We need a press cell for the rear axle line. It fits the two rubber bushes of a twist-beam axle, with one station for each eye. Our own automation team builds it, two a year across our plants, and our fitters keep it running. Its drives should therefore have standard mounting sizes that we can buy anywhere. Cost matters to a middling degree: spend where it keeps the bushes right, and nowhere else.

The axle is fixed and weighs up to 25 kg. Its eyes are 64 mm outside, 50 long and 1,033 apart. Their axes are turned 30 degrees from the left-right line, outer ends towards the operator, and an eye can lie 1 mm off along its axis. The wheel carriers have holes for 20 mm pins, 1,790 apart give or take 1 mm. They lie 473 in front of the eyes, and the carriers' seats are 37 below the eyes' axes. The cross beam's underside is 15 above those axes. A bush is 56 across, 50 long and 0.5 kg; its hole takes a 16 mm pin, and it has two voids. Each needs 20 kN, with 100 mm of travel. I want its depth within 0.5 mm, measured from the axle's left hole, and its voids within 2 degrees. A missing or loose bush must be caught.

One operator loads by hand, an axle a minute. Keep the eyes under 1.15 m high, and let nobody reach more than 400 mm past the machine's edge to load a bush. No hand may get to a moving part (ISO 13855 and 13857). Closed up, the whole cell gets 3.3 x 2.8 m of floor and 3 m of height. It has to stay under 2.2 tonnes, and the fork truck must be able to move the main part. There's 400 V with 2.9 kW to spare, and shop air at 6 bar that sags to 5.

---

**What the axle asks for**

The hard load is 20 kN along each eye. The oil is set to 100 bar and accepted down to 80. A 63 mm piston with 5% seal loss gives 3,117 mm² x 8 N/mm² x 0.95 = 23.7 kN at the low end and 29.6 kN at the high end. The frame is sized for 29.6 kN.

The axle is located sideways by its left carrier hole, but the bushes go into welded eyes that wander 1 mm. So the backing behind an eye has to find it, then stand solid.

**Where 29.6 kN closes, and what pushes**

| Choice | Option | At the limits | Result |
|---|---|---|---|
| Force path | Through the table | 29.6 kN x 412 mm on a strip 240 x 25 gives about 490 MPa | Yields |
| | A C-frame for each station | About 67 MPa | Chosen |
| Ram drive | Air at 5 bar | 20 kN needs a bore of about 240 mm | Too big beside the eye |
| | Electric spindle | Meets the force | Mounting sizes are each maker's own |
| | Oil, 50 mm bore | 18.7 kN even at 100 bar | Too weak |
| | Oil, 63 mm bore | 23.7 kN at 80 bar | Chosen |
| Backing | Air cylinder alone | 1.4 kN against 20 kN | Pushed back |
| | Air-driven anvil and wedge | Force passes through solid steel | Chosen |
| Front guard | Sliding door | Moved every cycle, and the operator stands in its way | Slow |
| | Light field, 30 mm resolution | Needs 500 mm to the nearest nip | Only 472 there |
| | Light field, 14 mm resolution | Needs 440 mm | Chosen |

**The C-frame**

Two 20 mm cheeks stand 110 apart and carry the blocks in pockets 3 mm deep. The throat is open upward, so the axle is lowered in. Its floor lies 175 below the press axis.

The weakest section runs through the nest's upper screw hole. Half the force, 14.8 kN, acts 260 mm from the section's middle. With direct tension that makes about 67 MPa, against 225 for plate this thick. The peak at the throat's 12 mm corner radius, and its fatigue life, are to be worked out before release. The throat's bending alone opens it by an estimated 0.16 mm at full force.

The cylinder plate and the anvil housing bear on milled shoulders, so the cheeks' screws don't carry the press force. The four M12 screws that hold the cylinder to its plate do, with 29.6 / 4 = 7.4 kN each. If the ram lands hard on its stop ring, four 16 mm dowels take it. They sit 122 and 215 below the axis, so the upper two get most: 14.8 kN x 215 / 93 = 34.2 kN each. That is 170 MPa of shear in the hardened pin and 34.2 kN / (16 x 17 mm²) = 126 MPa on the cheek's hole, against 225.

**Finding the eye, then locking behind it**

An air cylinder runs the anvil up to the eye. A hardened fork with an 8 degree taper then drops behind the anvil's shoulder. It travels 44 mm for a true eye and has 55. An eye 1.5 mm off changes that by 1.5 / tan 8° = 10.7 mm, so the range just covers it.

At 29.6 kN the taper tries to push the fork out with 4.2 kN, far more than its cylinder gives. Friction of 0.1 on two faces holds 5.9 kN. The fork no longer locks by itself if friction drops below about 0.07, so this is proved at try-out with greased faces. If it slips, the fork needs a flatter taper and a longer stroke.

**Depth and angle of the bush**

The ram ends on a steel ring that is ground to the right depth at try-out. A pin in the ram's flange runs in a slot with 0.2 mm of play, about 60 mm from the axis, so the ram turns only about 0.1 degree each way. A second pin enters a void of the bush. A 16 mm mandrel carries the bush.

A stroke sensor and a pressure transducer give force over travel. A missing bush shows as no force.

**Holding the axle without fighting it**

Each eye lies in a vee of a fixed pad and a retractable front rest, under a sprung power clamp. The vees set the axle fore and aft, so both carrier pins slide at least 2 mm each way in that direction. Of the two pins, only the left, round one fixes the axle sideways. The right one is a diamond and accepts the hole pitch. Hand clamps hold the cross beam on two pads.

| Axis | Needs | Gives |
|---|---|---|
| Ram | 20 kN | 23.7 kN at 80 bar |
| Anvil | Moves 1.9 kg up to the eye | 1.4 kN at 5 bar |
| Wedge | Closes the play | 0.9 kN at 5 bar |
| Front rest | About 1.3 kN from the clamp and axle | 2.3 kN at 5 bar |
| Power clamp | 2.05 kN x 121 mm = 248 N m | 280 N m |

The 50 mm ram runs in two bronze bushes. Its coupling floats 1 mm, so the cylinder doesn't steer it.

**Room for the operator, and no way in for a hand**

A recess in the table brings the operator to about 315 mm from the bush. A straight front would make that about 500. The press axes are 1,045 above the floor.

Profile and 5 mm polycarbonate close the sides and back. An upright light field closes the front to 1,943 high. A flat field runs from its foot back under the table, because the recess would otherwise be open from below. With a stop time of 0.22 s, 2,000 x 0.22 = 440 mm. A short curtain hosts both fields, and two single beams stand above it. A two-hand desk starts the cycle.

**Pieces for two machines a year**

At this volume no piece pays for a mould or die.

| Pieces | Material | Process and what it asks |
|---|---|---|
| Base, posts, towers | S235 | Laser or saw, then weld; tower foot and cap faced afterwards |
| Table, 25 mm | S235 | Laser-cut from ground plate; shimmed on the base, which is too large to face |
| Cheeks | S235 | Laser; all pockets milled from one side |
| Guide, anvil housing, cylinder plate | C45 | Squared and bored |
| Ram, anvil | 42CrMo4 | Turned, induction-hardened, ground; undercuts at shoulders |
| Wedge, stop ring, cup, rest pads, carrier pins | O1 | Milled or turned, hardened, ground |
| Guide bushes | Phosphor bronze | Turned, pressed in |
| Nests | 7075-T6 | Milled from 90 mm plate |
| Guard frame, panes | 6063-T6, PC | Sawn profile, routed sheet |
| Cabinet, pendant and desk housings | DC01 | Laser, bend, weld, powder coat |

Cylinders, clamps, valves, pump, light guards and controls are bought. The oil cylinders follow ISO 6020-2, the air cylinders ISO 15552 and 21287.

**Power, hoses and leads**

Two rams at 25 mm/s use 2 x 3,117 x 25 = 9.4 l/min of the pump's 10. At 100 bar and 85% efficiency the pump takes 2.0 kW at the shaft, from a 2.2 kW motor.

Hoses hang from a valve panel behind the left station, enter the base through its rear web and rise through 70 mm holes in the table. Each station's sensors meet in one box with one trunk cable. The cabinet stands behind the guard, to save width.

The tray under the power pack holds the whole tank, 55 litres, because a leak would otherwise leave oil on the floor for someone to slip on. At 67 mm deep it would hold only about 22. It is 197 deep: 579 x 564 x 197 mm = 64 litres, or about 60 with the motor, pump and feet that stand in it. The depth comes from a low floor and not a high rim, over which the motor could no longer be lifted out under the guard. A stand of bent 6 mm plate, 130 high and welded into the tray, carries the motor on four studs.

**Building and repairing it**

1. Weld, paint and level the base; shim the table on it.
2. Build each station on the bench. Lower its units into the cheeks; ream guide and cheeks together.
3. Set stations and towers to a master axle, screw them, then ream and dowel them to the table.
4. Fit valves, guard, cabinet, power pack and controls; pipe, wire and test the stops.

An anvil cylinder comes off from behind with its flange. Motor and pump come out forwards with the tank in place.

**Check against the brief**

| Target | Verdict |
|---|---|
| 20 kN, 100 mm | Met: 23.7 kN at the lowest oil pressure, 100 mm |
| 25 kg axle, its interfaces | Met: eyes 1,033 and pins 1,790 apart, carrier seats at 1,008 and beam pads at 1,060 high; stations are set to a master axle |
| Eye 1 mm off, pitch 1 mm off | Met: at 1 mm the fork stops at 51 of its 55 mm, and the diamond pin still clears its hole |
| Depth within 0.5 mm | To be tested; the throat alone gives an estimated 0.16 mm, to which the left pin's 0.15 mm of sideways play and its fit in the hole are still to be added |
| Voids within 2 degrees | To be tested; the pin's play in the void decides |
| Missing or loose bush caught | To be tested with bad parts |
| An axle a minute | Machine moves take about 12 s; hand time to be tested |
| Eyes under 1.15 m, reach 400 mm | Met: 1,045 and about 315 mm |
| ISO 13855 and 13857 | To be tested; measured stop time must stay under 0.235 s, or the light field must move forwards. The guard's heights and gaps are to be checked against 13857 |
| 3.3 x 2.8 m, 3 m high | Met: about 2.98 x 2.53 m, 2.66 m to the light's top |
| Under 2.2 t, fork truck | Estimated 1,850 kg, to be weighed; the base has fork channels, 1,244 between middles, and the buyer must say whether the truck's forks spread that far; if not, the channels must move inwards |
| 400 V, 2.9 kW | Met by estimate: about 2.7 kW at full oil pressure, to be measured at try-out; if it's over, the oil must be set below 100 bar |
| Air from 5 bar | Met for anvil, wedge and rest; closing the power clamp at 5 bar is to be tested |
| Standard drives | Met for ram, wedge, rest and the anvil's mounting; the anvil cylinder's tapped rod end is an option outside ISO 15552, to be matched among several makers. Missed for the power clamp, which is its maker's own. Before release it must give way to one whose bolt pattern several makers share, rated at 5 bar for at least a tenth more than the estimated 282 N m; its room on the nest is to be checked |
| Two a year, middling cost | No mould or die needed; not costed yet, which must be done before release |

Weak spots that stay open:
- The 24 V supply carries about 9.5 of its 10 A. A larger one must take its place; the rail has 130 mm for it between its neighbours.
- On an eye 0.3 mm over size the power clamp reaches an estimated 282 N m, just over its rating. The stronger clamp asked for above must cure this.

The model doesn't have the new power clamp or the larger 24 V supply yet: it still shows the clamp that is its maker's own and the 10 A supply.

design.py (build123d, millimetres) builds the pieces and their assembly, and ends with product, the parts list, where each made piece names the folder of its shop programs. Part 1 of 6:

FILE: design.py
"""Twin-station press that fits the two rubber bushes of a twist-beam rear axle."""

import math
from collections import defaultdict, namedtuple

from build123d import *


# Corner seams of the sheet housings are ground smooth, and cut edges with no drawn break are brushed by hand before the coat; both are drawn square
EDGE_BREAK = 0.5  # on the flat plates at which hands work

# ---- Base: x to the right, y to the back, the front web's face on y = 0 ----
BASE_L, BASE_D, WEB_T = 2000, 660, 8
BEAM_LOW, BEAM_TOP = 170, 620
FLANGE_L, FLANGE_W, FLANGE_T, FLANGE_OUT = 2020, 120, 15, 10
WEB_LOW, WEB_H = BEAM_LOW + FLANGE_T, BEAM_TOP - BEAM_LOW - 2 * FLANGE_T
FLANGE_Y = (FLANGE_W / 2 - FLANGE_OUT, BASE_D + FLANGE_OUT - FLANGE_W / 2)
SILL_X, SILL_W, SILL_H, SILL_WALL, SILL_LOW, SILL_FRONT, SILL_L = 965, 140, 60, 5, 480, -255, 930
CROSS_WEB_X = (WEB_T / 2 - SILL_X, -330, 330, SILL_X - WEB_T / 2)
LEAD_HOLE = (620, 565, 16)  # x, z and diameter, for the light curtain's leads, which stay under its flat field
BASE_EARTH = (560, 440)  # x and z of its stud in the rear web
WAY_Z, WAY_H = 370, 140  # windows for hoses and cables
CROSS_WAY = (400, 340)  # middle and width
REAR_WAYS = ((-800, 230), (-520, 150), (790, 230))
EXHAUST_AT, EXHAUST_PORT, EXHAUST_FOOT_T, EXHAUST_SCREWS = (100, 355), (80, 45), 6, [(x, 45) for x in (-68, 68)]  # the safety exhaust valve on the rear web
LEG_X, LEG_Y, LEG_W, LEG_WALL = 1045, (-200, 600), 70, 8
FOOT_PLATE_W, FOOT_PLATE_T, FOOT_PLATE_Z, STUB_L = 105, 40, 70, 30
MID_FOOT_Y = (60, 600)
FOOT_D, FOOT_H, FOOT_TOP = 80, 38, 140
FORK_X, FORK_W, FORK_H, FORK_T, FORK_FRONT, FORK_L = 622, 205, 140, 8, -60, 760
COVER_W, COVER_H, COVER_T, COVER_Z = 185, 105, 3, 548
COVER_SCREWS = [(x, z) for x in (-80, 80) for z in (-41, 41)]
HAND_HOLE = (135, 70)
BADGE_W, BADGE_H, BADGE_T, BADGE_Z = 230, 160, 2, 390
BADGE_SCREWS = [(x, z) for x in (-105, 105) for z in (-70, 70)]

# ---- Table ----
TABLE_T, TABLE_X, TABLE_FRONT, TABLE_BACK = 25, 1160, -300, 720
TABLE_TOP = BEAM_TOP + TABLE_T
MOUTH_X, MOUTH_R, RECESS_X, RECESS_Y, RECESS_R = 595, 150, 385, -15, 60
FRONT_EDGE = [(TABLE_X, TABLE_FRONT), (MOUTH_X, TABLE_FRONT), (RECESS_X, RECESS_Y), (-RECESS_X, RECESS_Y), (-MOUTH_X, TABLE_FRONT), (-TABLE_X, TABLE_FRONT)]
RIM_T, RIM_H, RIM_LOW, RIM_SCREW_Z = 5, 45, 615, 632
RIM_BENDS, RIM_EDGE_R = (MOUTH_R, RECESS_R - RIM_T, RECESS_R - RIM_T, MOUTH_R), 1  # inside radii; flat bar with rounded edges, as the operator leans on it
RIM_SCREWS = [(s * x, y) for s in (-1, 1) for x, y in ((1100, TABLE_FRONT), (760, TABLE_FRONT), (240, RECESS_Y))]
TABLE_SCREW_X = (-900, -560, -150, 150, 560, 900)
TABLE_WAYS = {"anvil": (-480, 0), "clamp": (0, 280), "ram": (290, 250)}  # in the station's axes
TABLE_WAY_D = 70

# ---- Guard: profile 50 x 50 with slot 10 ----
PROFILE, SLOT_W, SLOT_LIP, SLOT_DEEP, SLOT_ROOM, CORE_D = 50, 10, 4.5, 13.5, 20, 6.8
GUARD_X, GUARD_FRONT, GUARD_BACK, GUARD_LOW, GUARD_TOP = 1285, -485, 755, 620, 1950
MULLION_L = GUARD_TOP - GUARD_LOW - 2 * PROFILE
WING_L, BACK_L = GUARD_BACK - GUARD_FRONT - PROFILE, 2 * GUARD_X - PROFILE
WING_MID = (GUARD_FRONT + GUARD_BACK) / 2
MULLION_X = (-590, -PROFILE / 2, PROFILE / 2, 590)
PANE_T, PANE_IN = 5, 9
WING_BAY, INNER_BAY, OUTER_BAY = (WING_L - PROFILE) / 2, MULLION_X[3] - 1.5 * PROFILE, GUARD_X - MULLION_X[3] - PROFILE
BRACKET_W, BRACKET_T, BRACKET_END, BRACKET_PITCH = 80, 15, 25, 44
WING_BRACKET_Y, BACK_BRACKET_X = (-260, WING_MID, 470), (-300, 300)
GUSSET, GUSSET_T, GUSSET_SCREWS = (75, 40, 110), 8, (50, 85)
# A strip on the middle and rear wing brackets shuts the slot beside the table, from the back rail to over the flat light field
WING_COVER_L, WING_COVER_T, WING_COVER_GAP = 800, 5, 2
WING_COVER_X, WING_COVER_Y = GUARD_X - PROFILE / 2 - GUSSET_SCREWS[0], GUARD_BACK - PROFILE / 2 - WING_COVER_GAP - WING_COVER_L / 2
WING_COVER_W = 2 * (WING_COVER_X - TABLE_X - WING_COVER_GAP)
CUBE_FLOOR, GASKET_LIP = 6, (1.5, 7)
CURTAIN_Z, CURTAIN_L, CURTAIN_OUT, CURTAIN_LUG = 1088, 605, 68, 324
BEAM_UNIT_Z, BEAM_UNIT_L, BEAM_UNIT_OUT, BEAM_UNIT_PITCH, BEAM_UNIT_FLOOR = (1520, 1736), 110, 50, 84, 14
# The light curtain is the host of two slim guests: an upright one shuts the whole front, and a flat one goes on from its foot, under the table, to the front web
GUEST_W, GUEST_D, GUEST_WINDOW, GUEST_FRONT = 15, 20, (8, 0.5), GUARD_FRONT + PROFILE / 2
FLAT_GUEST_L, FLAT_GUEST_Z, FLAT_CLIP_Y = 450, 585, (-360, -100)
UPRIGHT_GUEST_L, UPRIGHT_GUEST_Y, UPRIGHT_GUEST_LOW, UPRIGHT_CLIP_Z = 1350, GUEST_FRONT + GUEST_W / 2, FLAT_GUEST_Z + GUEST_W / 2 + 0.5, (700, 1445, 1870)
CLIP_W, CLIP_T, CLIP_JAW, CLIP_END = 20, 4, 2, 12
LINK_SOCKET, LINK_AT, LINK_OUT = (10, 10), 60, CLIP_T + GUEST_D / 2  # keyed M8 sockets of the cascade: diameter and length, from a guest's end, and off the profile
STOP_Z, STOP_TURN, STOP_ARM, STOP_SEAT, STOP_BRACKET_T, STOP_BRACKET_SCREWS = 1612, 35, 95, 50, 4, (-18, 18)
STOP_BOX, STOP_BOX_SCREWS = (68, 36, 53), [(27, 20), (-27, -20)]

# ---- Station: u outward along the press axis, v across it to the back, h up from the axis ----
STATION_AT, STATION_TURN, AXIS_Z = (525, 240), 30, 1045
EYE_U, EYE_D, EYE_W = -10, 64, 50  # the axle's eye
SUB_U, SUB_W, SUB_T = (-190, 320), 240, 20
SUB_SCREWS = [(u, v) for u in (-160, 70, 295) for v in (-98, 98)]
SUB_DOWELS = [(-115, -98), (250, 98)]
SUB_TOP = TABLE_TOP + SUB_T - AXIS_Z
CORE_W, CHEEK_T, LEDGE = 110, 20, 3  # the blocks reach into pockets in the cheeks, whose ledges and shoulders locate them
BLOCK_W = CORE_W + 2 * LEDGE
CHEEK_LOW, LOW_ROW, BLOCK_LOW, BLOCK_TOP, BLOCK_ROWS = -333, -287, -235, 50, (-220, -185, -150)
RISER_U, RISER_L, RISER_H, RISER_SCREW_V = (-115, 80, 250), 60, 125, 30
TIE_U, TIE_D = (-335, 432), 30
HOUSING_U, GUIDE_U, BACK_PLATE_U, BACK_PLATE_H = (-305, -180), (137, 232), (372, 412), 70
NEST_T, NEST_LOW = 90, -315
CHEEK_OUTLINE = [(-390, CHEEK_LOW, 85), (460, CHEEK_LOW, 10), (460, BACK_PLATE_H, 20), (362, BACK_PLATE_H, 10), (362, -100, 20), (135, -100, 10), (135, -175, 12), (-85, -175, 15),
                 (-105, -120, 12), (HOUSING_U[1], -120, 15), (HOUSING_U[1], 45, 10), (-315, 45, 8), (-330, -122, 25), (-390, -150, 55)]
HOUSING_SCREWS = [(-285, h) for h in BLOCK_ROWS] + [(-205, -210), (-250, 0)]
GUIDE_SCREWS, GUIDE_DOWELS = [(205, h) for h in BLOCK_ROWS], [(170, -215), (170, -122)]
BACK_PLATE_SCREWS = [(sum(BACK_PLATE_U) / 2, h) for h in (-54, 0, 54)]
NEST_SCREWS = [(EYE_U + u, LOW_ROW) for u in (-22, 22)] + [(EYE_U, -215)]
FRAME_SCREWS = [(u, LOW_ROW) for u in RISER_U + TIE_U]
CHEEK_SCREWS = HOUSING_SCREWS + GUIDE_SCREWS + BACK_PLATE_SCREWS + NEST_SCREWS + FRAME_SCREWS
POCKET_R, POCKET_PLAY, POCKET_ROOM, RUN_OUT, RAM_UNIT_SHIFT = 5, 0.2, 10, 25, 32
CHEEK_HOLD_DOWN = [(-215, -290), (-125, -195), (310, -140), (340, -290)]  # holes for the screws that hold a cheek on the gantry
LIFTING_EYES = {"housing": -235, "guide": 205}, (-38, 38)  # u and v of M12 threads for eye bolts
DOWEL_D, GUIDE_DOWEL_D, DOWEL_L, DOWEL_GRIP = 12, 16, 40, 0.01  # m6, in a reamer's size just under it, so that none drops or creeps out
DOWEL_HOLE, GUIDE_DOWEL_HOLE = DOWEL_D - DOWEL_GRIP, GUIDE_DOWEL_D - DOWEL_GRIP  # drilled and reamed through both pieces, once they are aligned and screwed
OIL_BAR, AIR_BAR = (80, 100), (5, 6)  # the least that the controller accepts, and as set
AXLE_KG, BUSH_KG = 25, 0.5

# Ram, 50 H7/f7
RAM_STROKE, RAM_U, RAM_BORE, RAM_PLAY, RAM_FLANGE_D, RAM_FLANGE_T = 100, 135, 50, 0.04, 80, 18
STOP_RING_T, STOP_RING_D, STOP_RING_PCD = 8, 90, 74
RAM_L = GUIDE_U[1] + STOP_RING_T + RAM_STROKE - RAM_U
RAM_BUSH_D, RAM_BUSH_L, WIPER_T, PRESS = 58, 35, 6, 0.07
BUSH_CLOSES = 0.06  # what a bush's bore loses as it is pressed in
NIPPLE_U = 187
RELIEF, CORNER_R = (3, 1.2, 1), 0.8  # width, depth and radius of an undercut; a hardened hollow's corner
SPIGOT_D, SPIGOT_L, CUP_D, CUP_L, CUP_HOLLOW = 25, 15, 55.5, 20, (46, 6)
MANDREL_D, MANDREL_L, MANDREL_STUD = 16, 50, 46
NUT_FLANGE, NUT_D, NUT_L, NUT_AF, FLOAT = (44, 10), 32, 32, 27, 1
RING_T, RING_PCD = 12, 64
KEY_D, KEY_R, KEY_U, KEY_L = 10, 27.5, RAM_U + RAM_L + RAM_FLANGE_T / 2, 60  # a pin in the flange keys the ram, and is the stroke sensor's target
INDEX_D, INDEX_R, INDEX_IN, INDEX_L = 6, 18.5, 10, 40  # a pin in the ram's face enters a void of the bush and sets its angle
SENSOR_PLATE_T, SENSOR_PLATE_U, SENSOR_PLATE_H, SENSOR_PLATE_SCREWS = 10, (148, 360), 44, (160, 215)
SENSOR, SENSOR_U, SENSOR_PLUG = (122, 40, 23), KEY_U - RAM_STROKE / 2, (-40, 15)
SENSOR_SCREWS = [(u, h) for u in (-54, 54) for h in (-14, 14)]
SENSOR_SPACER = (4.3, 8, 20)  # nylon, M4: they keep the plate's steel out of the sensor's field
SPARE_STROKE = 5  # the ram ends on its stop ring and the anvil on the eye, and not on the cylinder's cap
# Oil cylinder 63/28 x 105 with the sizes of ISO 6020-2
TIE_ROD_BORE = 63
OIL_E, OIL_L, OIL_TG, OIL_SPIGOT, OIL_WH, OIL_THREAD, OIL_CAPS = 90, 136 + RAM_STROKE + SPARE_STROKE, 64.3, 42, 32, 28, (50, 40)

# Anvil and wedge. The anvil runs up to the eye, wherever that lies within 1.5, and a self-locking taper wedge closes behind its shoulder
ANVIL_SET, ANVIL_BORE, ANVIL_HEAD, ANVIL_NECK, ANVIL_HOLLOW = 50, 30, (62, 25), (44, 70), (57, 12)
ANVIL_STROKE = ANVIL_SET + SPARE_STROKE
WINDOW_U, WINDOW = 21, (16, 38)  # over the rod's spanner flats, from the housing's rear face
ANVIL_U = EYE_U - EYE_W / 2 - ANVIL_SET
ANVIL_BUSH_D, ANVIL_BUSH_L, PILOT_L = 38, 70, 5
ANVIL_SCREW, ANVIL_END_PLAY = (12, 60, 10), 0.1  # shoulder, its length and thread; the anvil floats on it
ANVIL_FLANGE, ANVIL_FLANGE_SCREWS = (108, 100, 15), [(v, h) for v in (-46.5, 46.5) for h in (-30, 30)]
WEDGE_STROKE, WEDGE_SET, WEDGE_TILT, WEDGE_ANGLE = 55, 44, 15, 8  # set: its travel behind an eye that lies true
WEDGE_W, WEDGE_L, WEDGE_T, WEDGE_ROD, WEDGE_PLAY, WEDGE_LIFT = 72, 66, 20, 15, 0.15, 0.05
WEDGE_SLOT, WEDGE_TIP, WEDGE_U = ANVIL_BORE + 1, ANVIL_NECK[0] / 2 + 1, EYE_U - EYE_W / 2 - ANVIL_NECK[1]
CASE_W, CASE_LOW, CASE_COVER_T, CASE_SCREW_Y, CASE_SCREW_H = 108, -48, 15, 44, 65
WEDGE_CAP, WEDGE_CAP_SCREWS = (80, 6), [(x, y) for x in (-27, 9) for y in (-45, 45)]
# Tie-rod air cylinder 63 x 55 with the sizes of ISO 15552, and a tapped rod
AIR_E, AIR_L, AIR_TG, AIR_SPIGOT, AIR_WH, AIR_THREAD, AIR_CAPS = 80, 121 + ANVIL_STROKE, 56.5, (45, 27), 37, 18, (40, 40)
AIR_U = HOUSING_U[0] - ANVIL_FLANGE[2]
ANVIL_L = ANVIL_U - AIR_U - AIR_WH
# Compact air cylinders with the sizes of ISO 21287
REST_STROKE = 25
Compact = namedtuple("Compact", "side length pitch bore stroke rod rod_out thread screw")
WEDGE_CYLINDER, REST_CYLINDER = Compact(65.5, 45 + WEDGE_STROKE, 46.5, 50, WEDGE_STROKE, 16, 8, 10, 6), Compact(95.5, 54 + REST_STROKE, 72, 80, REST_STROKE, 20, 10, 12, 8)
COMPACT_PORT, COMPACT_CAP, COMPACT_SINK, COMPACT_THREAD = 8.2, 12, 5.5, 16
GROOVE_AT, GROOVE, SWITCH_L = (-9, 9), (5, 4.5), 25
CASE_TOP = WEDGE_TIP + WEDGE_L + WEDGE_CYLINDER.rod_out - WEDGE_CAP[1]

# Nest, rests and power clamp
PAD_D, PAD_L, PAD_STUD = 32, 40, 14
REST_TILT, LUG_T, LUG_HALF, LUG_HEEL = 50, 18, 48, 60
REST_BUSH_D, REST_BUSH_L, REST_PLAY = 40, 48, 0.15
PAD_SEAT = EYE_D / 2 + PAD_L
REST_SEAT = PAD_SEAT + REST_STROKE + REST_CYLINDER.rod_out
CLAMP_TILT, CLAMP_REACH, CLAMP_SWING, ARM_H, ARM_W, ARM_CRANK, ARM_RISE = 4, 121, 96, 32, 19, (62, 85), 15
# The jaw rides on two stacks of nine disc springs DIN 2093 A 20, each 13.95 free and 13 as fitted. Locked, the clamp lifts it 1 on the eye:
# it then presses 2050 N, and 1750 to 2330 N on an eye 0.3 under or over size
JAW, JAW_FLOOR, JAW_SQUEEZE, JAW_TRAVEL, JAW_SCREW = (52, 36), 17, 1, 2, (10, 45, 8)
DISC, DISCS, STACK_L = (20, 10.2, 1.1), 9, JAW_SCREW[1] - ARM_H
CLAMP_DROP = EYE_D / 2 + JAW_FLOOR + STACK_L - JAW_SQUEEZE + ARM_H / 2 - ARM_RISE
CRANK, TRACK, PAST_CENTRE, ROLLER_D, CLAMP_PIN = 38, 38.1, 0.4, 25.4, 12.7
CLAMP_LINK = math.hypot(TRACK, PAST_CENTRE)
CLAMP_BORE, CLAMP_FOOT, CLAMP_NECK, CLAMP_END, CLAMP_SCREWS = 50, -32, -105, -250, [(x, y) for x in (-70, -93) for y in (-29, 29)]
CLAMP_STROKE = round(CRANK + PAST_CENTRE - polar(CRANK, CLAMP_SWING)[0] + math.sqrt(CLAMP_LINK**2 - (TRACK - polar(CRANK, CLAMP_SWING)[1]) ** 2), 1)
CLAMP_CAPS, CLAMP_PORTS, CLAMP_PLUG_X, EAR_T = (12, 25), (-14, 14), -232, 12
JAW_SCREWS = (-12, 12)

# Posts in front of a station, in the machine's axes
CLAMP_POST_AT, CLAMP_POST_W, CLAMP_POST_TOP, POST_WALL = (266, 105), 60, 1000, 8
POST_PLATE_T, POST_FOOT_W = 20, 110
POST_FOOT_SCREWS = [(x, y) for x in (-44, 44) for y in (-44, 44)]
POST_LOW = TABLE_TOP + POST_PLATE_T
HEAD_Y, HEAD_W = (-125, 50), 76
TOGGLE_Y, TOGGLE_REACH, TOGGLE_SCREWS = 12, 110, [(x, y) for x in (-6, 26) for y in (-22, 22)]
TOGGLE_BAR, TOGGLE_PIVOT, TOGGLE_LINK, TOGGLE_KNEE = (0, 42), (22, 14), (22, 42), (23, 92)
TOGGLE_SWING, TOGGLE_H, GRIP_L = 63, 237, 118
STOP_POST_AT, STOP_POST_W, STOP_POST_T, STOP_POST_H, STOP_POST_LEAN, STOP_KNOB_H = (785, -100), 72, 25, 460, 22, 425
TOWER_AT, TOWER_W, TOWER_TOP, TOWER_FOOT, TOWER_CAP_W = (895, -228), 70, 982, (200, 130), 90
TOWER_SCREWS = [(x, y) for x in (-78, 78) for y in (-45, 45)]
TOWER_PLATE_T, TOWER_DOWELS = 18, [(-78, 0), (78, 0)]  # foot and cap are faced after welding
# The vees fix the axle fore and aft, so both pins slide that way; only the round one fixes it sideways
PIN_D, DIAMOND_D, DIAMOND, PIN_L, PIN_FOOT, PIN_FLATS, PIN_FLOAT = 20, 19.4, (7, 12.2), 38, (40, 8), 30, 2
KEEPER_W, KEEPER_T, KEEPER_PITCH, PIN_WAY = 64, 8, 46, (PIN_FLATS + 0.15, PIN_FOOT[1] + 0.1)
HUB_AT, HUB_PITCH, HUB_H, HUB_PLUG = (-190, 215), 140, 18, 38  # sensor box
HUB_PORTS = [(24 * k, y) for k in range(-2, 3) for y in (-13, 13)]

# ---- Sheet steel housings: x along the door, y into the housing, z up ----
SHEET_T, SHEET_R, DOOR_D, DOOR_GAP, DOOR_EDGE, LIPS = 2, 2, 13.5, 0.3, 20, (60, 35)
CROSS_LIP, CROSS_RAIL, DOOR_LUG, DOOR_LUG_X = 20, (46, 20), (24, 26, 6), 880
SEAL_W, SEAL_H, SEAL_IN = 10, 13, 4.5  # the doors' seals are squeezed 1.5
HINGE_OFF, HINGE_L, HINGE_PIN, DOOR_SWING, LOCK_CAM, LOCK_L = 8, 60, (7, 22), 195, 45, 18
HINGE_TAB, HINGE_SCREWS = (10, 8, 58), (-37, -51)  # the pin's half is screwed on below its knuckle
LOCK_X = LIPS[0] + LOCK_CAM - 8
PENDANT, PENDANT_AT, PENDANT_TURN = (460, 260, 465), (1132, -830, 1685), 45
PENDANT_HINGES, PENDANT_LOCK_Z = (85, 385), 228
PANEL_AT, PANEL, PANEL_CUT = (265, 292), (250, 245), (216, 216)
DISPLAY_AT, DISPLAY, PANEL_T, PANEL_DEEP, PANEL_PLUG = (-2, 76), (174, 57), 6, 45, (85, 85)
PANEL_SCREWS = [(x, y) for x in (-117, 117) for y in (-100, 100)]
BUTTON_X, BUTTON_PITCH, BUTTON_Z, BUTTON_HOLE = 110, 47.5, 116, 22.3
BUTTON_ROW = ("Black button", "Green button", "Red button", "Green button", "Red button", "White button", "Selector")
RESET_BUTTON = BUTTON_ROW.index("White button")
LIGHT_AT, LIGHT_D, LIGHT_STEM, LIGHT_BASE, LIGHT_PITCH, LENS_H = (380, 130), 90, 104, 155, 80, 54
FLOOR_GLAND, BACK_GLAND, GLAND_HOLE = (235, 50), (100, 330), 20.4
STRIP_AT, STRIP, STRIP_PITCH = (250, 190), (160, 40, 45), 140  # terminals
ARM_T, ARM_Z, ARM_TALL, ARM_L = 8, 1830, 220, 230
ARM_BOLTS = [(x, z) for x in (80, 190) for z in (-80, 80)]
ARM_SCREWS = (-80, 0, 80)
CABINET, CABINET_AT, PLINTH_H = (960, 400, 2210), (1550, 1300), 100  # depth
CABINET_DOOR, CABINET_HINGES = (*CABINET[:2], CABINET[2] / 2 - 1), (150, 950)  # two doors, one over the other
CABINET_DOOR_Z, CABINET_LOCK_Z = (0, CABINET[2] - CABINET_DOOR[2]), (CABINET_DOOR[2] / 4, CABINET_DOOR[2] * 3 / 4)
CABINET_HINGE_Z = [low + z for low in CABINET_DOOR_Z for z in CABINET_HINGES]
PLINTH_IN, ANCHOR_LUG, ANCHOR_LUG_X = 10, (60, 50, 12), (70, 890)  # for four floor anchors M12
CABINET_BADGE = (472, 2098)
EARTH_AT, DOOR_EARTH = ((930, 2110), (30, 1105)), (880, 700)
BOARD_T, BOARD_GAP, BOARD_Z, BOARD_W = 3, 25, (555, 1565), 850  # mounting plate
BOARD_X, BOARD_SCREWS = (LIPS[0] + CABINET[0] - LIPS[1]) / 2, [(x, z) for x in (-405, 405) for z in (585, 1000, 1535)]
RAIL_L, RAIL_Z, DUCT_Z, RAIL_SCREWS = 700, (1500, 1200, 900, 600), (1350, 1050, 750), (-335, 335)
DUCT, DUCT_PITCH, WIRE_OUT = (60, 60), 50, 35
# Switchgear: rail, places along it, width, height, depth
SWITCHGEAR = {"Motor breaker": (0, (-250,), 45, 97, 80), "Contactor": (0, (-150, -100), 45, 77, 86), "Line breaker": (0, (100,), 36, 85, 70), "Power supply": (0, (200,), 60, 125, 125),
              "Fuse module": (0, (275,), 54, 90, 110), "Controller": (1, (-200,), 110, 100, 75), "Signal module": (1, (-100, 0, 100), 70, 100, 75), "Analogue module": (1, (180,), 45, 100, 75),
              "Safety relay": (2, (-200, -150), 22.5, 99, 115), "Two-hand relay": (2, (-100,), 22.5, 99, 115), "Power terminals": (3, (-310,), 70, 60, 52), "Terminal strip": (3, (-110, 180), 280, 60, 48)}
ENTRY_AT, ENTRY_CUT, ENTRY_SCREWS = (680, 270), (250, 80), [(x, y) for x in (-135, 135) for y in (-35, 35)]
ENTRY_CABLES, ENTRY_PITCH = {"left curtain": 6, "right curtain": 6, "left station": 10, "right station": 10, "valves": 12, "pendant": 12, "desk": 20, "motor": 12, "air switch": 4, "earth": 6, "mains": 16}, 22
LANDINGS = {"left curtain": 300, "right curtain": 270, "left station": 210, "right station": 150, "valves": 70, "pendant": -10, "desk": -150, "air switch": -230, "motor": -290, "earth": -335}  # along the lowest rail
ISOLATOR_AT = (70, 1400)

# ---- Two-hand desk: x along it, y away from the operator, from its middle ----
DESK_AT, DESK_TURN, DESK_W, DESK_D, DESK_Z, DESK_H, DESK_SLOPE, DESK_LIP = (1062, -890), 22, 480, 340, 945, 100, 8, 25
DESK_FLOOR_T, DESK_POST_W, DESK_POST_WALL, DESK_LEAN, DESK_FOOT_T = 5, 60, 4, 20, 12
DESK_BOX_D, DESK_INLET = 235, 45
DESK_FRONT, DESK_BACK = -DESK_D / 2, DESK_BOX_D - DESK_D / 2
DESK_POST_H = DESK_Z - DESK_FLOOR_T - DESK_FOOT_T
DESK_RUN = DESK_POST_H * math.tan(math.radians(DESK_LEAN))
DESK_SCREWS = [(x, y) for x in (-200, 200) for y in (DESK_FRONT + 15, DESK_BACK - 15)]
DESK_ANCHORS = [(x, y) for x in (-190, 190) for y in (0, -520)]  # floor anchors fix its safety distance
PALM_X, PALM_Y, DESK_STOP_Y, HOOD = 175, 85, 190, (116, 68, 110)

# ---- Side tray, power pack and valve stand ----
TRAY_X, TRAY_Y, TRAY_LOW, TRAY_H, TRAY_T = (LEG_X + LEG_W / 2, 1665), (330, CABINET_AT[1] - CABINET[1]), 178, 200, 3  # it holds the whole tank
TRAY_FLOOR = TRAY_LOW + TRAY_T
TRAY_LEGS, TRAY_LEG_W, TRAY_FOOT = ((1135, 385), (1597, 385)), 48, (110, 8)
TRAY_REAR_LEGS, TRAY_SHOE_W = ((1135, 800), (1635, 800)), 56  # the tray stands free of base and cabinet
BONDED_SEAL = (8.7, 14, 1)  # at each hole in the tray's floor
TANK_X, TANK_Y, TANK_Z, TANK_T, TANK_END_T, TANK_LIP = (1340, 1600), (425, 860), (560, 1065), 3, 6, 25
TANK_LEGS, TANK_LEG_W, TANK_TOE, MOUNT_H, MOUNT_STUD = (25, 180), 40, 50, 30, 23
LID_EDGE, LID_PITCH = 15, 120  # screws
FILLER_AT, FILTER_AT, SUCTION_AT, DRAIN_AT = (45, 160), (45, 390), (190, 355), (200, 110)
BAFFLE_X, BAFFLE = 120, (335, 380)  # between return and suction
NIPPLE_ENDS, PIPE_THREAD_L, COCK_L, ELBOW, DRAIN_L, DRAIN_RING = (-60, 27), 14, 62, (32, 55), 16, (21, 26, 1.5)
REGULATOR_AT, REGULATOR_STUDS = (95, 875), [(-40, 35), (137, 35)]
AIR_INLET = (140, -37, 43)
PUMP_Y, PUMP_PORT = 220, 75
MOTOR_AT, MOTOR_H, MOTOR_FOOT_T, MOTOR_BOLTS = (1215, 560), 90, 12, [(x, y) for x in (-70, 70) for y in (-62.5, 62.5)]
MOTOR_STAND = (200, 160, 130, 6)  # width, length, height and thickness
STAND_X, STAND_Y, STAND_Z, STAND_W, STAND_WALL = (-960, -640), 1030, (380, 1595), 60, 4  # it leaves 140 for hand and key between the valves and the rear pane
STAND_ARM_Z = (415, 572)
HOSE_RAIL_X, HOSE_RAIL_W, HOSE_RAIL_Z = (-1130, -620), 40, 1225
BACKBOARD_X, BACKBOARD_LOW, BACKBOARD_T = (-990, -385), 1050, 6
BACKBOARD_Y = STAND_Y + STAND_W / 2
AIR_BANK_AT, AIR_BANK_PITCH, AIR_BANK_SEAT, AIR_BANK_SCREWS = (-800, 1512), 26, 29, [(x, 0) for x in (-116, 116)]
AIR_PORTS, AIR_PORT_OUT = [((k - 3.5) * AIR_BANK_PITCH, y) for k in range(8) for y in (45, 15)], 90
OIL_BANK_AT, OIL_BANK_SEAT, OIL_BANK_SCREWS = (-520, 1446), 59, [(x, y) for x in (-58, 58) for y in (-75, 75)]
OIL_PORTS, OIL_PORT_LOW, OIL_PLUGS = [(x, z) for x in (-48, -16, 16) for z in (20, 50)], -125, (-50, 0, 50)
TERMINAL_BOX_AT, TERMINAL_BOX, TERMINAL_BOX_SEAT, TERMINAL_BOX_SCREWS = (-432, 1156), (85, 180, 150), 4, [(-28, -98), (28, 98)]

# ---- Screws: pitch, clearance hole, counterbore, cap head, socket ----
PITCH = {4: 0.7, 5: 0.8, 6: 1, 8: 1.25, 10: 1.5, 12: 1.75, 20: 2.5}
CLEARANCE = {4: 4.5, 5: 5.5, 6: 6.6, 8: 9, 10: 11, 12: 13.5}
COUNTERBORE = {6: (11, 6.5), 8: (14, 9), 10: (18, 11), 12: (20, 13)}
CAP_HEAD = {4: 7, 5: 8.5, 6: 10, 8: 13, 10: 16, 12: 18}
BUTTON_HEAD = {4: 7.6, 5: 9.5, 6: 10.5, 8: 14}
SOCKET = {4: 3, 5: 4, 6: 5, 8: 6, 10: 8, 12: 10}
NUTS = {4: (7, 3.2), 6: (10, 5.2), 8: (13, 6.8), 10: (16, 5), 20: (30, 10)}
SHOULDER = {10: (16, 7, 13), 12: (18, 9, 16)}  # shoulder screws: head, its height, thread length
WASHER_T = 1.6
CLINCH = {4: (5.4, 7.9, 2), 5: (6.4, 8.7, 2), 6: (8.7, 11, 4)}  # self-clinching nuts: hole, body and its height
FITTING_L = {"G1/8": 20, "G3/8": 22, "oil": 55}
G18, G38, G12, G34 = (9.73, 0.907), (16.66, 1.337), (20.96, 1.814), (26.44, 1.814)  # pipe threads: diameter, pitch

X, Y, Z = Vector(1, 0, 0), Vector(0, 1, 0), Vector(0, 0, 1)
RISING, SINKING = (Align.CENTER, Align.CENTER, Align.MIN), (Align.CENTER, Align.CENTER, Align.MAX)
CUT = Mode.SUBTRACT
HOLES = []  # the hole table, filled as a piece is built: what is drilled, tapped, reamed or bored in it


# ======== Features ========
def polar(radius, degrees):
    return radius * math.cos(math.radians(degrees)), radius * math.sin(math.radians(degrees))


def bolt_circle(pcd, count, first=0):
    return [polar(pcd / 2, first + k * 360 / count) for k in range(count)]


def square(pitch):
    return [(x * pitch / 2, y * pitch / 2) for x in (-1, 1) for y in (-1, 1)]


def level(points, z):
    return [(x, y, z) for x, y in points]


def seat(origin, z_dir=Z, x_dir=None):
    return Plane(origin=origin, x_dir=x_dir, z_dir=z_dir).location


def point(frame, *at):
    return (frame * Pos(Vector(*at))).position


def heading(frame, way):
    return point(frame, way) - frame.position


def block(xs, ys, zs, mode=Mode.ADD):
    with Locations((sum(xs) / 2, sum(ys) / 2, sum(zs) / 2)):
        Box(abs(xs[1] - xs[0]), abs(ys[1] - ys[0]), abs(zs[1] - zs[0]), mode=mode)


def about(width, middle=0):
    return middle - width / 2, middle + width / 2


def studs(points, way, d, length, mode=Mode.ADD):
    """Round bosses that rise from the points along way."""
    with Locations(*[seat(p, way) for p in points]):
        Cylinder(d / 2, length, align=RISING, mode=mode)


def pierced(points, way, d, depth):
    """Plain holes that sink from the points, in a face that looks along way."""
    studs(points, -Vector(way), d, depth, CUT)


def note(kind, points, way, d, depth, **more):
    HOLES.extend(dict(kind=kind, at=Vector(p), way=Vector(way), d=d, depth=depth, **more) for p in points)


def drilled(points, way, d, depth, through=True):
    pierced(points, way, d, depth)
    note("drill", points, way, d, depth, through=through)


def spot_faced(points, way, d, depth):
    pierced(points, way, d, depth)
    note("counterbore", points, way, d, depth, through=False)


def counterbored(points, way, size, depth):
    drilled(points, way, CLEARANCE[size], depth)
    spot_faced(points, way, *COUNTERBORE[size])


def countersunk(points, way, size, depth):
    d, head = CLEARANCE[size], round(2.24 * size, 1)
    with Locations(*[seat(p, way) for p in points]):
        Cone(d / 2, head / 2, (head - d) / 2, align=SINKING, mode=CUT)
    pierced(points, way, d, depth)
    note("drill", points, way, d, depth, through=True, countersink=head)


def tapped(points, way, size, depth, through=False, pitch=None):
    pitch = pitch or PITCH[size]
    core = math.ceil((size - pitch) * 10 - 0.01) / 10
    pierced(points, way, size, depth)
    if not through:
        pierced(points, way, core, depth + 3 * pitch)
    note("tap", points, way, size, depth, through=through, pitch=pitch, core=core)


def reamed(points, way, d, depth, through=False):
    pierced(points, way, d, depth)
    note("ream", points, way, d, depth, through=through)


def bored(points, way, d, depth, through=False, fit=True):
    """A large round seat with its lead-in; fit: H7, else milled."""
    pierced(points, way, d, depth)
    with Locations(*[seat(p, way) for p in points]):
        Cone(d / 2, d / 2 + 0.5, 0.5, align=SINKING, mode=CUT)
    note("bore", points, way, d, depth, through=through, fit=fit)


def face_outlines(part):
    """The outer edges of the lowest and the highest face."""
    faces = part.faces().filter_by(Axis.Z).sort_by(Axis.Z)
    return faces[0].outer_wire().edges() + faces[-1].outer_wire().edges()


def break_edges(plate, size):
    """Chamfers a plate's outline on both faces; size 0 leaves it as the laser cuts it."""
    if size:
        chamfer(face_outlines(plate), size)


def outline(corners, plane=Plane.XY):
    """A closed sketch through (x, y) or (x, y, corner radius)."""
    with BuildSketch(plane) as sketch:
        with BuildLine():
            Polyline(*[c[:2] for c in corners], close=True)
        make_face()
        for corner in corners:
            if len(corner) > 2 and corner[2]:
                fillet(sketch.vertices().sort_by_distance((*corner[:2], 0))[0], corner[2])
    return sketch.sketch


def folded(line, thick, radius, plane=Plane.XY):
    """The section of bent sheet that lies to the left of the line; radius: inside, one or one for each bend."""
    line = [Vector(p) for p in line]
    ways = [(b - a).normalized() for a, b in zip(line, line[1:])]
    lefts = [Z.cross(w) for w in ways]
    radii = radius if isinstance(radius, tuple) else (radius,) * len(line)
    near, far = [(line[0].X, line[0].Y)], [tuple(line[0] + lefts[0] * thick)[:2]]
    for point, a, b, r in zip(line[1:], lefts, lefts[1:], radii):
        turns_left = a.cross(b).Z > 0
        near.append((point.X, point.Y, r + thick * turns_left))
        far.append((*tuple(point + (a + b) * (thick / (1 + a.dot(b))))[:2], r + thick * (not turns_left)))
    return outline(near + [(line[-1].X, line[-1].Y), tuple(line[-1] + lefts[-1] * thick)[:2]] + far[::-1], plane)


def pan(width, length, height, thick):
    """Sheet with four edges folded up, from the origin along +x and +y."""
    edge = 2 * thick + 0.5  # the weld beads that close its corners are left out
    extrude(folded([(0, height), (0, 0), (width, 0), (width, height)], thick, thick, Plane.XZ.offset(-edge)), length - 2 * edge, dir=Y)
    extrude(folded([(0, height), (0, 0), (length, 0), (length, height)], thick, thick, Plane.YZ.offset(edge)), width - 2 * edge, dir=X)


def lathe(profile):
    """The half section of a round piece on z, through (diameter, z) or (diameter, z, corner radius)."""
    return outline([(d / 2, *rest) for d, *rest in profile], Plane.XZ)


def undercut(d, start, end):
    """The round-cornered floor of a relief at a shoulder, from one z to the other."""
    return [(d - 2 * RELIEF[1], z, RELIEF[2]) for z in (start, end)]


def tube(width, height, wall, plane=Plane.XY):
    with BuildSketch(plane) as section:
        RectangleRounded(width, height, 1.5 * wall)
        RectangleRounded(width - 2 * wall, height - 2 * wall, wall / 2, mode=CUT)
    return section.sketch


def card(width, height, radius, at=(0, 0), plane=Plane.XY):
    with BuildSketch(plane) as sketch:
        with Locations(at):
            RectangleRounded(width, height, radius)
    return sketch.sketch


def hexagon(flats, plane=Plane.XY):
    with BuildSketch(plane) as sketch:
        RegularPolygon(flats / 2, 6, major_radius=False)
    return sketch.sketch


def stud_profile(length, size=10):
    """A threaded stud below z = 0 with its chamfer and relief, from the axis outward."""
    return [(0, -length), (size - 2 * RELIEF[1], -length), (size, RELIEF[1] - length), (size, -RELIEF[0])] + undercut(size, -RELIEF[0], 0)


def station_frame(side):
    """The station's origin on its press axis, and its u and v; side: 1 right, -1 left."""
    cos, sin = polar(1, STATION_TURN)
    return Vector(side * STATION_AT[0], STATION_AT[1], AXIS_Z), Vector(side * cos, -sin, 0), Vector(side * sin, cos, 0)


def on_table(side, u, v):
    origin, along, across = station_frame(side)
    return tuple(origin + along * u + across * v)[:2]


# ======== Base ========
def long_web():
    """Outline of the front and rear webs, x across and y up from their lower edge, notched for the sills."""
    half = [(BASE_L / 2, WEB_LOW), (BASE_L / 2, SILL_LOW), (SILL_X, SILL_LOW), (SILL_X, SILL_LOW + SILL_H), (BASE_L / 2, SILL_LOW + SILL_H), (BASE_L / 2, WEB_LOW + WEB_H)]
    return outline([(x, z - WEB_LOW) for x, z in half] + [(-x, z - WEB_LOW) for x, z in half[::-1]])


def make_front_web():
    with BuildPart() as web:
        extrude(long_web(), WEB_T, dir=Z)
        extrude(card(*HAND_HOLE, 15, (0, COVER_Z - WEB_LOW)), WEB_T, mode=CUT)
        pierced([(side * LEAD_HOLE[0], LEAD_HOLE[1] - WEB_LOW) for side in (-1, 1)], -Z, LEAD_HOLE[2], WEB_T)
        tapped([(x, COVER_Z - WEB_LOW + z, WEB_T) for x, z in COVER_SCREWS], Z, 6, WEB_T, through=True)
        tapped([(x, BADGE_Z - WEB_LOW + z, WEB_T) for x, z in BADGE_SCREWS], Z, 4, WEB_T, through=True)
    return web.part


def make_rear_web():
    with BuildPart() as web:
        extrude(long_web(), WEB_T, dir=Z)
        for x, width in REAR_WAYS:
            extrude(card(width, WAY_H, 25, (x, WAY_Z - WEB_LOW)), WEB_T, mode=CUT)
        pierced([(BASE_EARTH[0], BASE_EARTH[1] - WEB_LOW)], -Z, CLEARANCE[6], WEB_T)
        tapped([(EXHAUST_AT[0] + x, EXHAUST_AT[1] + z - WEB_LOW, 0) for x, z in EXHAUST_SCREWS], -Z, 6, WEB_T, through=True)
    return web.part


def make_cross_web():
    with BuildPart() as web:
        block((WEB_T, BASE_D - WEB_T), (0, WEB_H), (0, WEB_T))
        extrude(card(CROSS_WAY[1], WAY_H, 25, (CROSS_WAY[0], WAY_Z - WEB_LOW)), WEB_T, mode=CUT)
    return web.part


def make_bottom_flange():
    with BuildPart() as flange:
        Box(FLANGE_L, FLANGE_W, FLANGE_T, align=RISING)
    return flange.part


def make_top_flange():  # the welded base is too large to be faced, so the table is shimmed flat at these screws
    with BuildPart() as flange:
        Box(FLANGE_L, FLANGE_W, FLANGE_T, align=RISING)
        tapped([(x, 0, FLANGE_T) for x in TABLE_SCREW_X], Z, 12, FLANGE_T, through=True)
    return flange.part


def make_sill():
    with BuildPart() as sill:
        extrude(tube(SILL_W, SILL_H, SILL_WALL), SILL_L)
        drilled([(0, -SILL_H / 2, SILL_L / 2)], -Y, 6, SILL_WALL)  # vent
    return sill.part


def make_sill_cap():
    with BuildPart() as cap:
        extrude(card(SILL_W - 4, SILL_H - 4, 6), SILL_WALL)
    return cap.part


def make_leg():
    with BuildPart() as leg:
        extrude(tube(LEG_W, LEG_W, LEG_WALL), SILL_LOW - FOOT_PLATE_Z - FOOT_PLATE_T)
        drilled([(0, LEG_W / 2, 50)], Y, 5, LEG_WALL)  # vent
    return leg.part


def make_stub_leg():
    with BuildPart() as stub:
        extrude(tube(LEG_W, LEG_W, LEG_WALL), STUB_L)
    return stub.part


def make_foot_plate():
    with BuildPart() as plate:
        Box(FOOT_PLATE_W, FOOT_PLATE_W, FOOT_PLATE_T, align=RISING)
        tapped([(0, 0, 0)], -Z, 20, FOOT_PLATE_T, through=True)
    return plate.part


def make_fork_channel():
    with BuildPart() as channel:
        extrude(folded([(FORK_W / 2, -FORK_H), (FORK_W / 2, 0), (-FORK_W / 2, 0), (-FORK_W / 2, -FORK_H)], FORK_T, 10, Plane.XZ), FORK_L, dir=Y)
    return channel.part


def bracket_screws():
    """Where the guard's brackets are screwed under the table."""
    wings = [(s * (TABLE_X - BRACKET_END), y + d) for s in (-1, 1) for y in WING_BRACKET_Y for d in about(BRACKET_PITCH)]
    return wings + [(x + d, TABLE_BACK - BRACKET_END) for x in BACK_BRACKET_X for d in about(BRACKET_PITCH)]


def make_table(edge=EDGE_BREAK):
    with BuildPart() as table:
        radii = (0, MOUTH_R, RECESS_R, RECESS_R, MOUTH_R, 0)
        extrude(outline([(*p, r) for p, r in zip(FRONT_EDGE, radii)] + [(-TABLE_X, TABLE_BACK, 20), (TABLE_X, TABLE_BACK, 20)]), TABLE_T, dir=Z)
        break_edges(table, edge)
        pierced([(*on_table(s, *way), TABLE_T) for s in (-1, 1) for way in TABLE_WAYS.values()], Z, TABLE_WAY_D, TABLE_T)
        countersunk([(x, y, TABLE_T) for x in TABLE_SCREW_X for y in FLANGE_Y], Z, 12, TABLE_T)
        tapped([(*on_table(s, *p), TABLE_T) for s in (-1, 1) for p in SUB_SCREWS], Z, 12, TABLE_T, through=True)
        reamed([(*on_table(s, u, s * v), TABLE_T) for s in (-1, 1) for u, v in SUB_DOWELS], Z, DOWEL_HOLE, TABLE_T, through=True)
        reamed([(s * TOWER_AT[0] + x, TOWER_AT[1] + y, TABLE_T) for s in (-1, 1) for x, y in TOWER_DOWELS], Z, DOWEL_HOLE, TABLE_T, through=True)
        for (x0, y0), screws in ((CLAMP_POST_AT, POST_FOOT_SCREWS), (STOP_POST_AT, POST_FOOT_SCREWS), (TOWER_AT, TOWER_SCREWS)):
            tapped([(s * x0 + x, y0 + y, TABLE_T) for s in (-1, 1) for x, y in screws], Z, 10, TABLE_T, through=True)
        tapped([(*on_table(s, HUB_AT[0] + u, HUB_AT[1]), TABLE_T) for s in (-1, 1) for u in about(HUB_PITCH)], Z, 5, 12)
        tapped(level(bracket_screws(), TABLE_T), Z, 8, TABLE_T, through=True)
        tapped(level(RIM_SCREWS, RIM_SCREW_Z - BEAM_TOP), -Y, 6, 14)
    return table.part


def make_rim():
    with BuildPart() as rim:
        extrude(folded(FRONT_EDGE, RIM_T, RIM_BENDS), RIM_H, dir=Z)
        fillet([edge for edge in face_outlines(rim) if abs(edge.center().X) < TABLE_X - RIM_T], RIM_EDGE_R)
        drilled(level(RIM_SCREWS, RIM_SCREW_Z - RIM_LOW), Y, 7, RIM_T)
    return rim.part


def make_hand_hole_cover():
    with BuildPart() as cover:
        extrude(card(COVER_W, COVER_H, 3), COVER_T)
        pierced(COVER_SCREWS, -Z, CLEARANCE[6], COVER_T)
    return cover.part


def make_makers_plate():
    with BuildPart() as plate:
        extrude(card(BADGE_W, BADGE_H, 2), BADGE_T)
        pierced(BADGE_SCREWS, -Z, CLEARANCE[4], BADGE_T)
    return plate.part


def guard_bracket(reach, gusset=False):
    """From its two screws under the table, at x = 0, to the rail's slot."""
    with BuildPart() as bracket:
        extrude(card(reach + 2 * 20, BRACKET_W, 5, (reach / 2, 0)), BRACKET_T)
        drilled([(0, y) for y in about(BRACKET_PITCH)] + [(reach, 0)], -Z, CLEARANCE[8], BRACKET_T)
        if gusset:
            tapped([(reach - PROFILE / 2 - GUSSET_SCREWS[0], 0)], -Z, 8, BRACKET_T, through=True)
    return bracket.part


def make_wing_bracket():
    return guard_bracket(GUARD_X - TABLE_X + BRACKET_END, gusset=True)


def make_back_bracket():
    return guard_bracket(GUARD_BACK - TABLE_BACK + BRACKET_END)

def make_wing_cover():
    with BuildPart() as cover:
        extrude(card(WING_COVER_W, WING_COVER_L, 3), WING_COVER_T)
        pierced([(0, y - WING_COVER_Y) for y in WING_BRACKET_Y[1:]], -Z, CLEARANCE[8], WING_COVER_T)
    return cover.part


# ======== Guard ========
def profile_corners():
    """Outline and hollows of the 50 x 50 extrusion."""
    face, lip, floor = PROFILE / 2, PROFILE / 2 - SLOT_LIP, PROFILE / 2 - SLOT_DEEP
    half = [(floor, 7), (floor + 3, SLOT_ROOM / 2), (lip, SLOT_ROOM / 2), (lip, SLOT_W / 2), (face, SLOT_W / 2), (face, face - 2)]
    side = [(x, -y) for x, y in half[::-1]] + half
    void = [(14, 14), (face - 2.5, 14), (face - 2.5, face - 2.5), (14, face - 2.5)]
    turned = lambda points, k: [[(x, y), (-y, x), (-x, -y), (y, -x)][k] for x, y in points]
    return [p for k in range(4) for p in turned(side, k)], [turned(void, k) for k in range(4)]


def guard_member(length, tapped_ends, cross_holes):
    """A length of profile along z; a cross hole takes an M8 screw whose head lies on the floor of the +x slot."""
    section, voids = profile_corners()
    with BuildPart() as member:
        extrude(outline(section), length, dir=Z)
        for void in voids:
            extrude(outline(void), length, dir=Z, mode=CUT)
        pierced([(0, 0)], -Z, CORE_D, length)
        if tapped_ends:
            tapped([(0, 0, 0)], -Z, 8, 26)
            tapped([(0, 0, length)], Z, 8, 26)
        if cross_holes:
            drilled([(PROFILE / 2, 0, z) for z in cross_holes], X, CLEARANCE[8], PROFILE)
            drilled([(PROFILE / 2, 0, z) for z in cross_holes], X, CAP_HEAD[8] + 1, SLOT_LIP + 1, through=False)
    return member.part


def make_front_post():
    return guard_member(GUARD_TOP - GUARD_LOW, False, (PROFILE / 2, GUARD_TOP - GUARD_LOW - PROFILE / 2))


def make_mullion():
    return guard_member(MULLION_L, True, ())


def make_wing_rail():
    return guard_member(WING_L, True, (WING_L / 2,))


def make_back_rail():
    return guard_member(BACK_L, True, [BACK_L / 2 + x for x in MULLION_X])


def pane(bay):
    """It stands on the floor of the lower slot, at y = 0; the corners are notched for the joints."""
    x, top = bay / 2, SLOT_DEEP + MULLION_L
    half = [(x - 1, 0), (x - 1, SLOT_DEEP + 1, 4), (x + PANE_IN, SLOT_DEEP + 1), (x + PANE_IN, top - 1), (x - 1, top - 1, 4), (x - 1, top + SLOT_DEEP - 1)]
    with BuildPart() as sheet:
        extrude(outline(half + [(-c[0], *c[1:]) for c in half[::-1]]), PANE_T, dir=Z)
    return sheet.part


def make_wing_pane():
    return pane(WING_BAY)


def make_inner_pane():
    return pane(INNER_BAY)


def make_outer_pane():
    return pane(OUTER_BAY)


def stop_bracket_seat():
    """Where the stop station sits on its bracket, and the way it looks."""
    along = Vector(*polar(1, 180 - STOP_TURN))
    out = Z.cross(along)
    return Vector(0, -STOP_ARM) + along * STOP_SEAT, out, -along


def make_stop_bracket():
    at, out, across = stop_bracket_seat()
    with BuildPart() as bracket:
        extrude(folded([(0, PROFILE / 2 - 2), (0, -STOP_ARM), tuple(at - across * 38)[:2]], STOP_BRACKET_T, STOP_BRACKET_T), STOP_BOX[0] / 2, dir=Z, both=True)
        pierced([(0, 0, z) for z in STOP_BRACKET_SCREWS], -X, CLEARANCE[6], STOP_BRACKET_T)
        tapped([at + out * STOP_BRACKET_T + across * x + Z * z for x, z in STOP_BOX_SCREWS], out, 4, STOP_BRACKET_T, through=True)
    return bracket.part


def pendant_place():
    return Location(PENDANT_AT, (0, 0, -PENDANT_TURN))


def make_pendant_arm():
    """From the right post's outer slot, at the origin, forward and along the pendant's back."""
    post = Vector(GUARD_X + PROFILE / 2, GUARD_FRONT, ARM_Z)
    back = (pendant_place() * Pos(0, PENDANT[1])).position - post
    along = Vector(*polar(1, -PENDANT_TURN))
    corner = Vector(back.X, back.Y)
    with BuildPart() as arm:
        extrude(folded([(0, PROFILE / 2), tuple(corner - along * (back.X / along.X))[:2], tuple(corner + along * ARM_L)[:2]], ARM_T, 12), ARM_TALL / 2, dir=Z, both=True)
        pierced([(0, 0, z) for z in ARM_SCREWS], -X, CLEARANCE[8], ARM_T)
        pierced([corner + along * x + Z * z for x, z in ARM_BOLTS], along.cross(Z), CLEARANCE[8], ARM_T)
    return arm.part


# ======== Station ========
def make_sub_plate():
    with BuildPart() as plate:
        block(SUB_U, about(SUB_W), (0, SUB_T))
        drilled(level(SUB_SCREWS, SUB_T), Z, CLEARANCE[12], SUB_T)
        reamed(level(SUB_DOWELS, SUB_T), Z, DOWEL_HOLE, SUB_T, through=True)
        countersunk([(u, v, 0) for u in RISER_U for v in (-RISER_SCREW_V, RISER_SCREW_V)], -Z, 12, SUB_T)
    return plate.part


def cheek_holes(screws, u0=0, h0=0):
    """The screws of both cheeks, in a block that lies between them."""
    for side in (-1, 1):
        tapped([(u - u0, side * BLOCK_W / 2, h - h0) for u, h in screws], Y * side, 10, 24)


def lifting_threads(block_name, u0):
    tapped([(LIFTING_EYES[0][block_name] - u0, v, BLOCK_TOP) for v in LIFTING_EYES[1]], Z, 12, 22)


def make_riser():
    with BuildPart() as riser:
        Box(RISER_L, BLOCK_W, RISER_H, align=RISING)
        cheek_holes([(0, LOW_ROW)], 0, SUB_TOP)
        tapped([(0, v, 0) for v in (-RISER_SCREW_V, RISER_SCREW_V)], -Z, 12, 26)
    return riser.part


def make_tie_bar():
    with BuildPart() as bar:
        Cylinder(TIE_D / 2, BLOCK_W, align=RISING)
        tapped([(0, 0, 0)], -Z, 10, 24)
        tapped([(0, 0, BLOCK_W)], Z, 10, 24)
    return bar.part


def cheek_pockets():
    """Each pocket's ends in u and in h, and the corners that are relieved for a block's edge. All are open at one end."""
    below, riser_top = CHEEK_LOW - RUN_OUT, SUB_TOP + RISER_H
    plate, nest, middle = (BACK_PLATE_U[0] - POCKET_PLAY, BACK_PLATE_U[1]), about(NEST_T + POCKET_PLAY, EYE_U), about(RISER_L + POCKET_PLAY, RISER_U[1])
    return {
        "anvil housing": ((HOUSING_U[0], HOUSING_U[1] + POCKET_ROOM), (BLOCK_LOW, BLOCK_TOP + RUN_OUT), [(HOUSING_U[0], BLOCK_LOW)]),
        "nest": (nest, (NEST_LOW, BLOCK_ROWS[2]), [(u, NEST_LOW) for u in nest]),
        "ram guide": ((GUIDE_U[0] - RAM_UNIT_SHIFT - POCKET_ROOM, GUIDE_U[1] + POCKET_ROOM), (BLOCK_LOW, -3 * RUN_OUT), []),
        "cylinder plate": (plate, (-BACK_PLATE_H, BACK_PLATE_H + RUN_OUT), [(u, -BACK_PLATE_H) for u in plate]),
        "inner riser": (about(RISER_L + 2 * POCKET_ROOM, RISER_U[0]), (below, riser_top), []),
        "middle riser": (middle, (below, riser_top), [(u, riser_top) for u in middle]),
        "outer riser": (about(RISER_L + 2 * POCKET_ROOM, RISER_U[2]), (below, riser_top), []),
    }


def cheek(face, edge):
    """x is u and y is h; face: 1 if the screws go in from +z, -1 from -z."""
    outside, inside, pockets = face * CHEEK_T / 2, -face * CHEEK_T / 2, cheek_pockets().values()
    with BuildPart() as plate:
        extrude(outline(CHEEK_OUTLINE), CHEEK_T / 2, both=True)
        break_edges(plate, edge)
        for us, hs, _ in pockets:
            extrude(card(us[1] - us[0], hs[1] - hs[0], POCKET_R, (sum(us) / 2, sum(hs) / 2), Plane.XY.offset(inside)), LEDGE, both=True, mode=CUT)
        spot_faced(level([at for *_, corners in pockets for at in corners], inside), -Z * face, 2 * POCKET_R + 2, LEDGE)
        spot_faced([(u, LOW_ROW, inside) for u in TIE_U], -Z * face, TIE_D + 2, LEDGE)
        counterbored(level(CHEEK_SCREWS, outside), Z * face, 10, CHEEK_T)
        drilled(level(CHEEK_HOLD_DOWN, outside), Z * face, CLEARANCE[6], CHEEK_T)
        reamed(level(GUIDE_DOWELS, outside), Z * face, GUIDE_DOWEL_HOLE, CHEEK_T - LEDGE, through=True)
    return plate.part


def make_cheek_a(edge=EDGE_BREAK):
    return cheek(1, edge)


def make_cheek_b(edge=EDGE_BREAK):
    return cheek(-1, edge)


def housing_window():
    """The way for a spanner to the rod; it also vents the bore and lets grease in."""
    with BuildSketch(Plane.XY.offset(BLOCK_TOP)) as window:
        with Locations((WINDOW_U, 0)):
            SlotOverall(WINDOW[1], WINDOW[0], rotation=90)
    return window.sketch


def make_anvil_housing():  # its rear face bears on a shoulder in each cheek
    length = HOUSING_U[1] - HOUSING_U[0]
    with BuildPart() as housing:
        block((0, length), about(BLOCK_W), (BLOCK_LOW, BLOCK_TOP))
        bored([(length, 0, 0)], X, ANVIL_BUSH_D, ANVIL_BUSH_L - PILOT_L)
        bored([(0, 0, 0)], -X, ANVIL_BORE + 4, length - ANVIL_BUSH_L + PILOT_L, through=True, fit=False)
        bored([(0, 0, 0)], -X, AIR_SPIGOT[0] + 0.1, AIR_SPIGOT[1] - ANVIL_FLANGE[2] + 1, fit=False)  # collar of an ISO 15552 cylinder
        tapped([(0, y, z) for y, z in ANVIL_FLANGE_SCREWS], -X, 6, 18)
        tapped([(length, *polar(CASE_SCREW_Y, a + s * WEDGE_TILT)) for a in (0, 180) for s in (-1, 1)], X, 8, 23)  # for either hand
        extrude(housing_window(), -BLOCK_TOP, mode=CUT)
        lifting_threads("housing", HOUSING_U[0])
        cheek_holes(HOUSING_SCREWS, HOUSING_U[0])
    return housing.part


def make_anvil_flange():  # with it the cylinder comes off from behind
    width, height, thick = ANVIL_FLANGE
    with BuildPart() as flange:
        extrude(card(width, height, 3), thick)
        pierced([(0, 0)], -Z, AIR_SPIGOT[0] + 1, thick)
        countersunk(square(AIR_TG), -Z, 8, thick)
        drilled(ANVIL_FLANGE_SCREWS, -Z, CLEARANCE[6], thick)
    return flange.part


def make_ram_guide():
    length = GUIDE_U[1] - GUIDE_U[0]
    with BuildPart() as guide:
        block((0, length), about(BLOCK_W), (BLOCK_LOW, BLOCK_TOP))
        bored([(length, 0, 0)], X, RAM_BUSH_D, length, through=True)
        tapped([(length, y, z) for y, z in bolt_circle(STOP_RING_PCD, 4, 45)], X, 5, 14)
        tapped([(NIPPLE_U - GUIDE_U[0], 0, BLOCK_TOP)], Z, 8, BLOCK_TOP - RAM_BUSH_D / 2 + 1, through=True, pitch=1)  # DIN 71412 nipple, between the bushes
        for side in (-1, 1):
            tapped([(u - GUIDE_U[0], side * BLOCK_W / 2, 0) for u in SENSOR_PLATE_SCREWS], Y * side, 6, 18)  # for either hand
        lifting_threads("guide", GUIDE_U[0])
        cheek_holes(GUIDE_SCREWS, GUIDE_U[0])
        # The frame's only dowels, which take the stop ring's load. They are reamed through guide and cheeks while the guide stands on its ledges
        reamed([(u - GUIDE_U[0], BLOCK_W / 2, h) for u, h in GUIDE_DOWELS], Y, GUIDE_DOWEL_HOLE, BLOCK_W, through=True)
    return guide.part
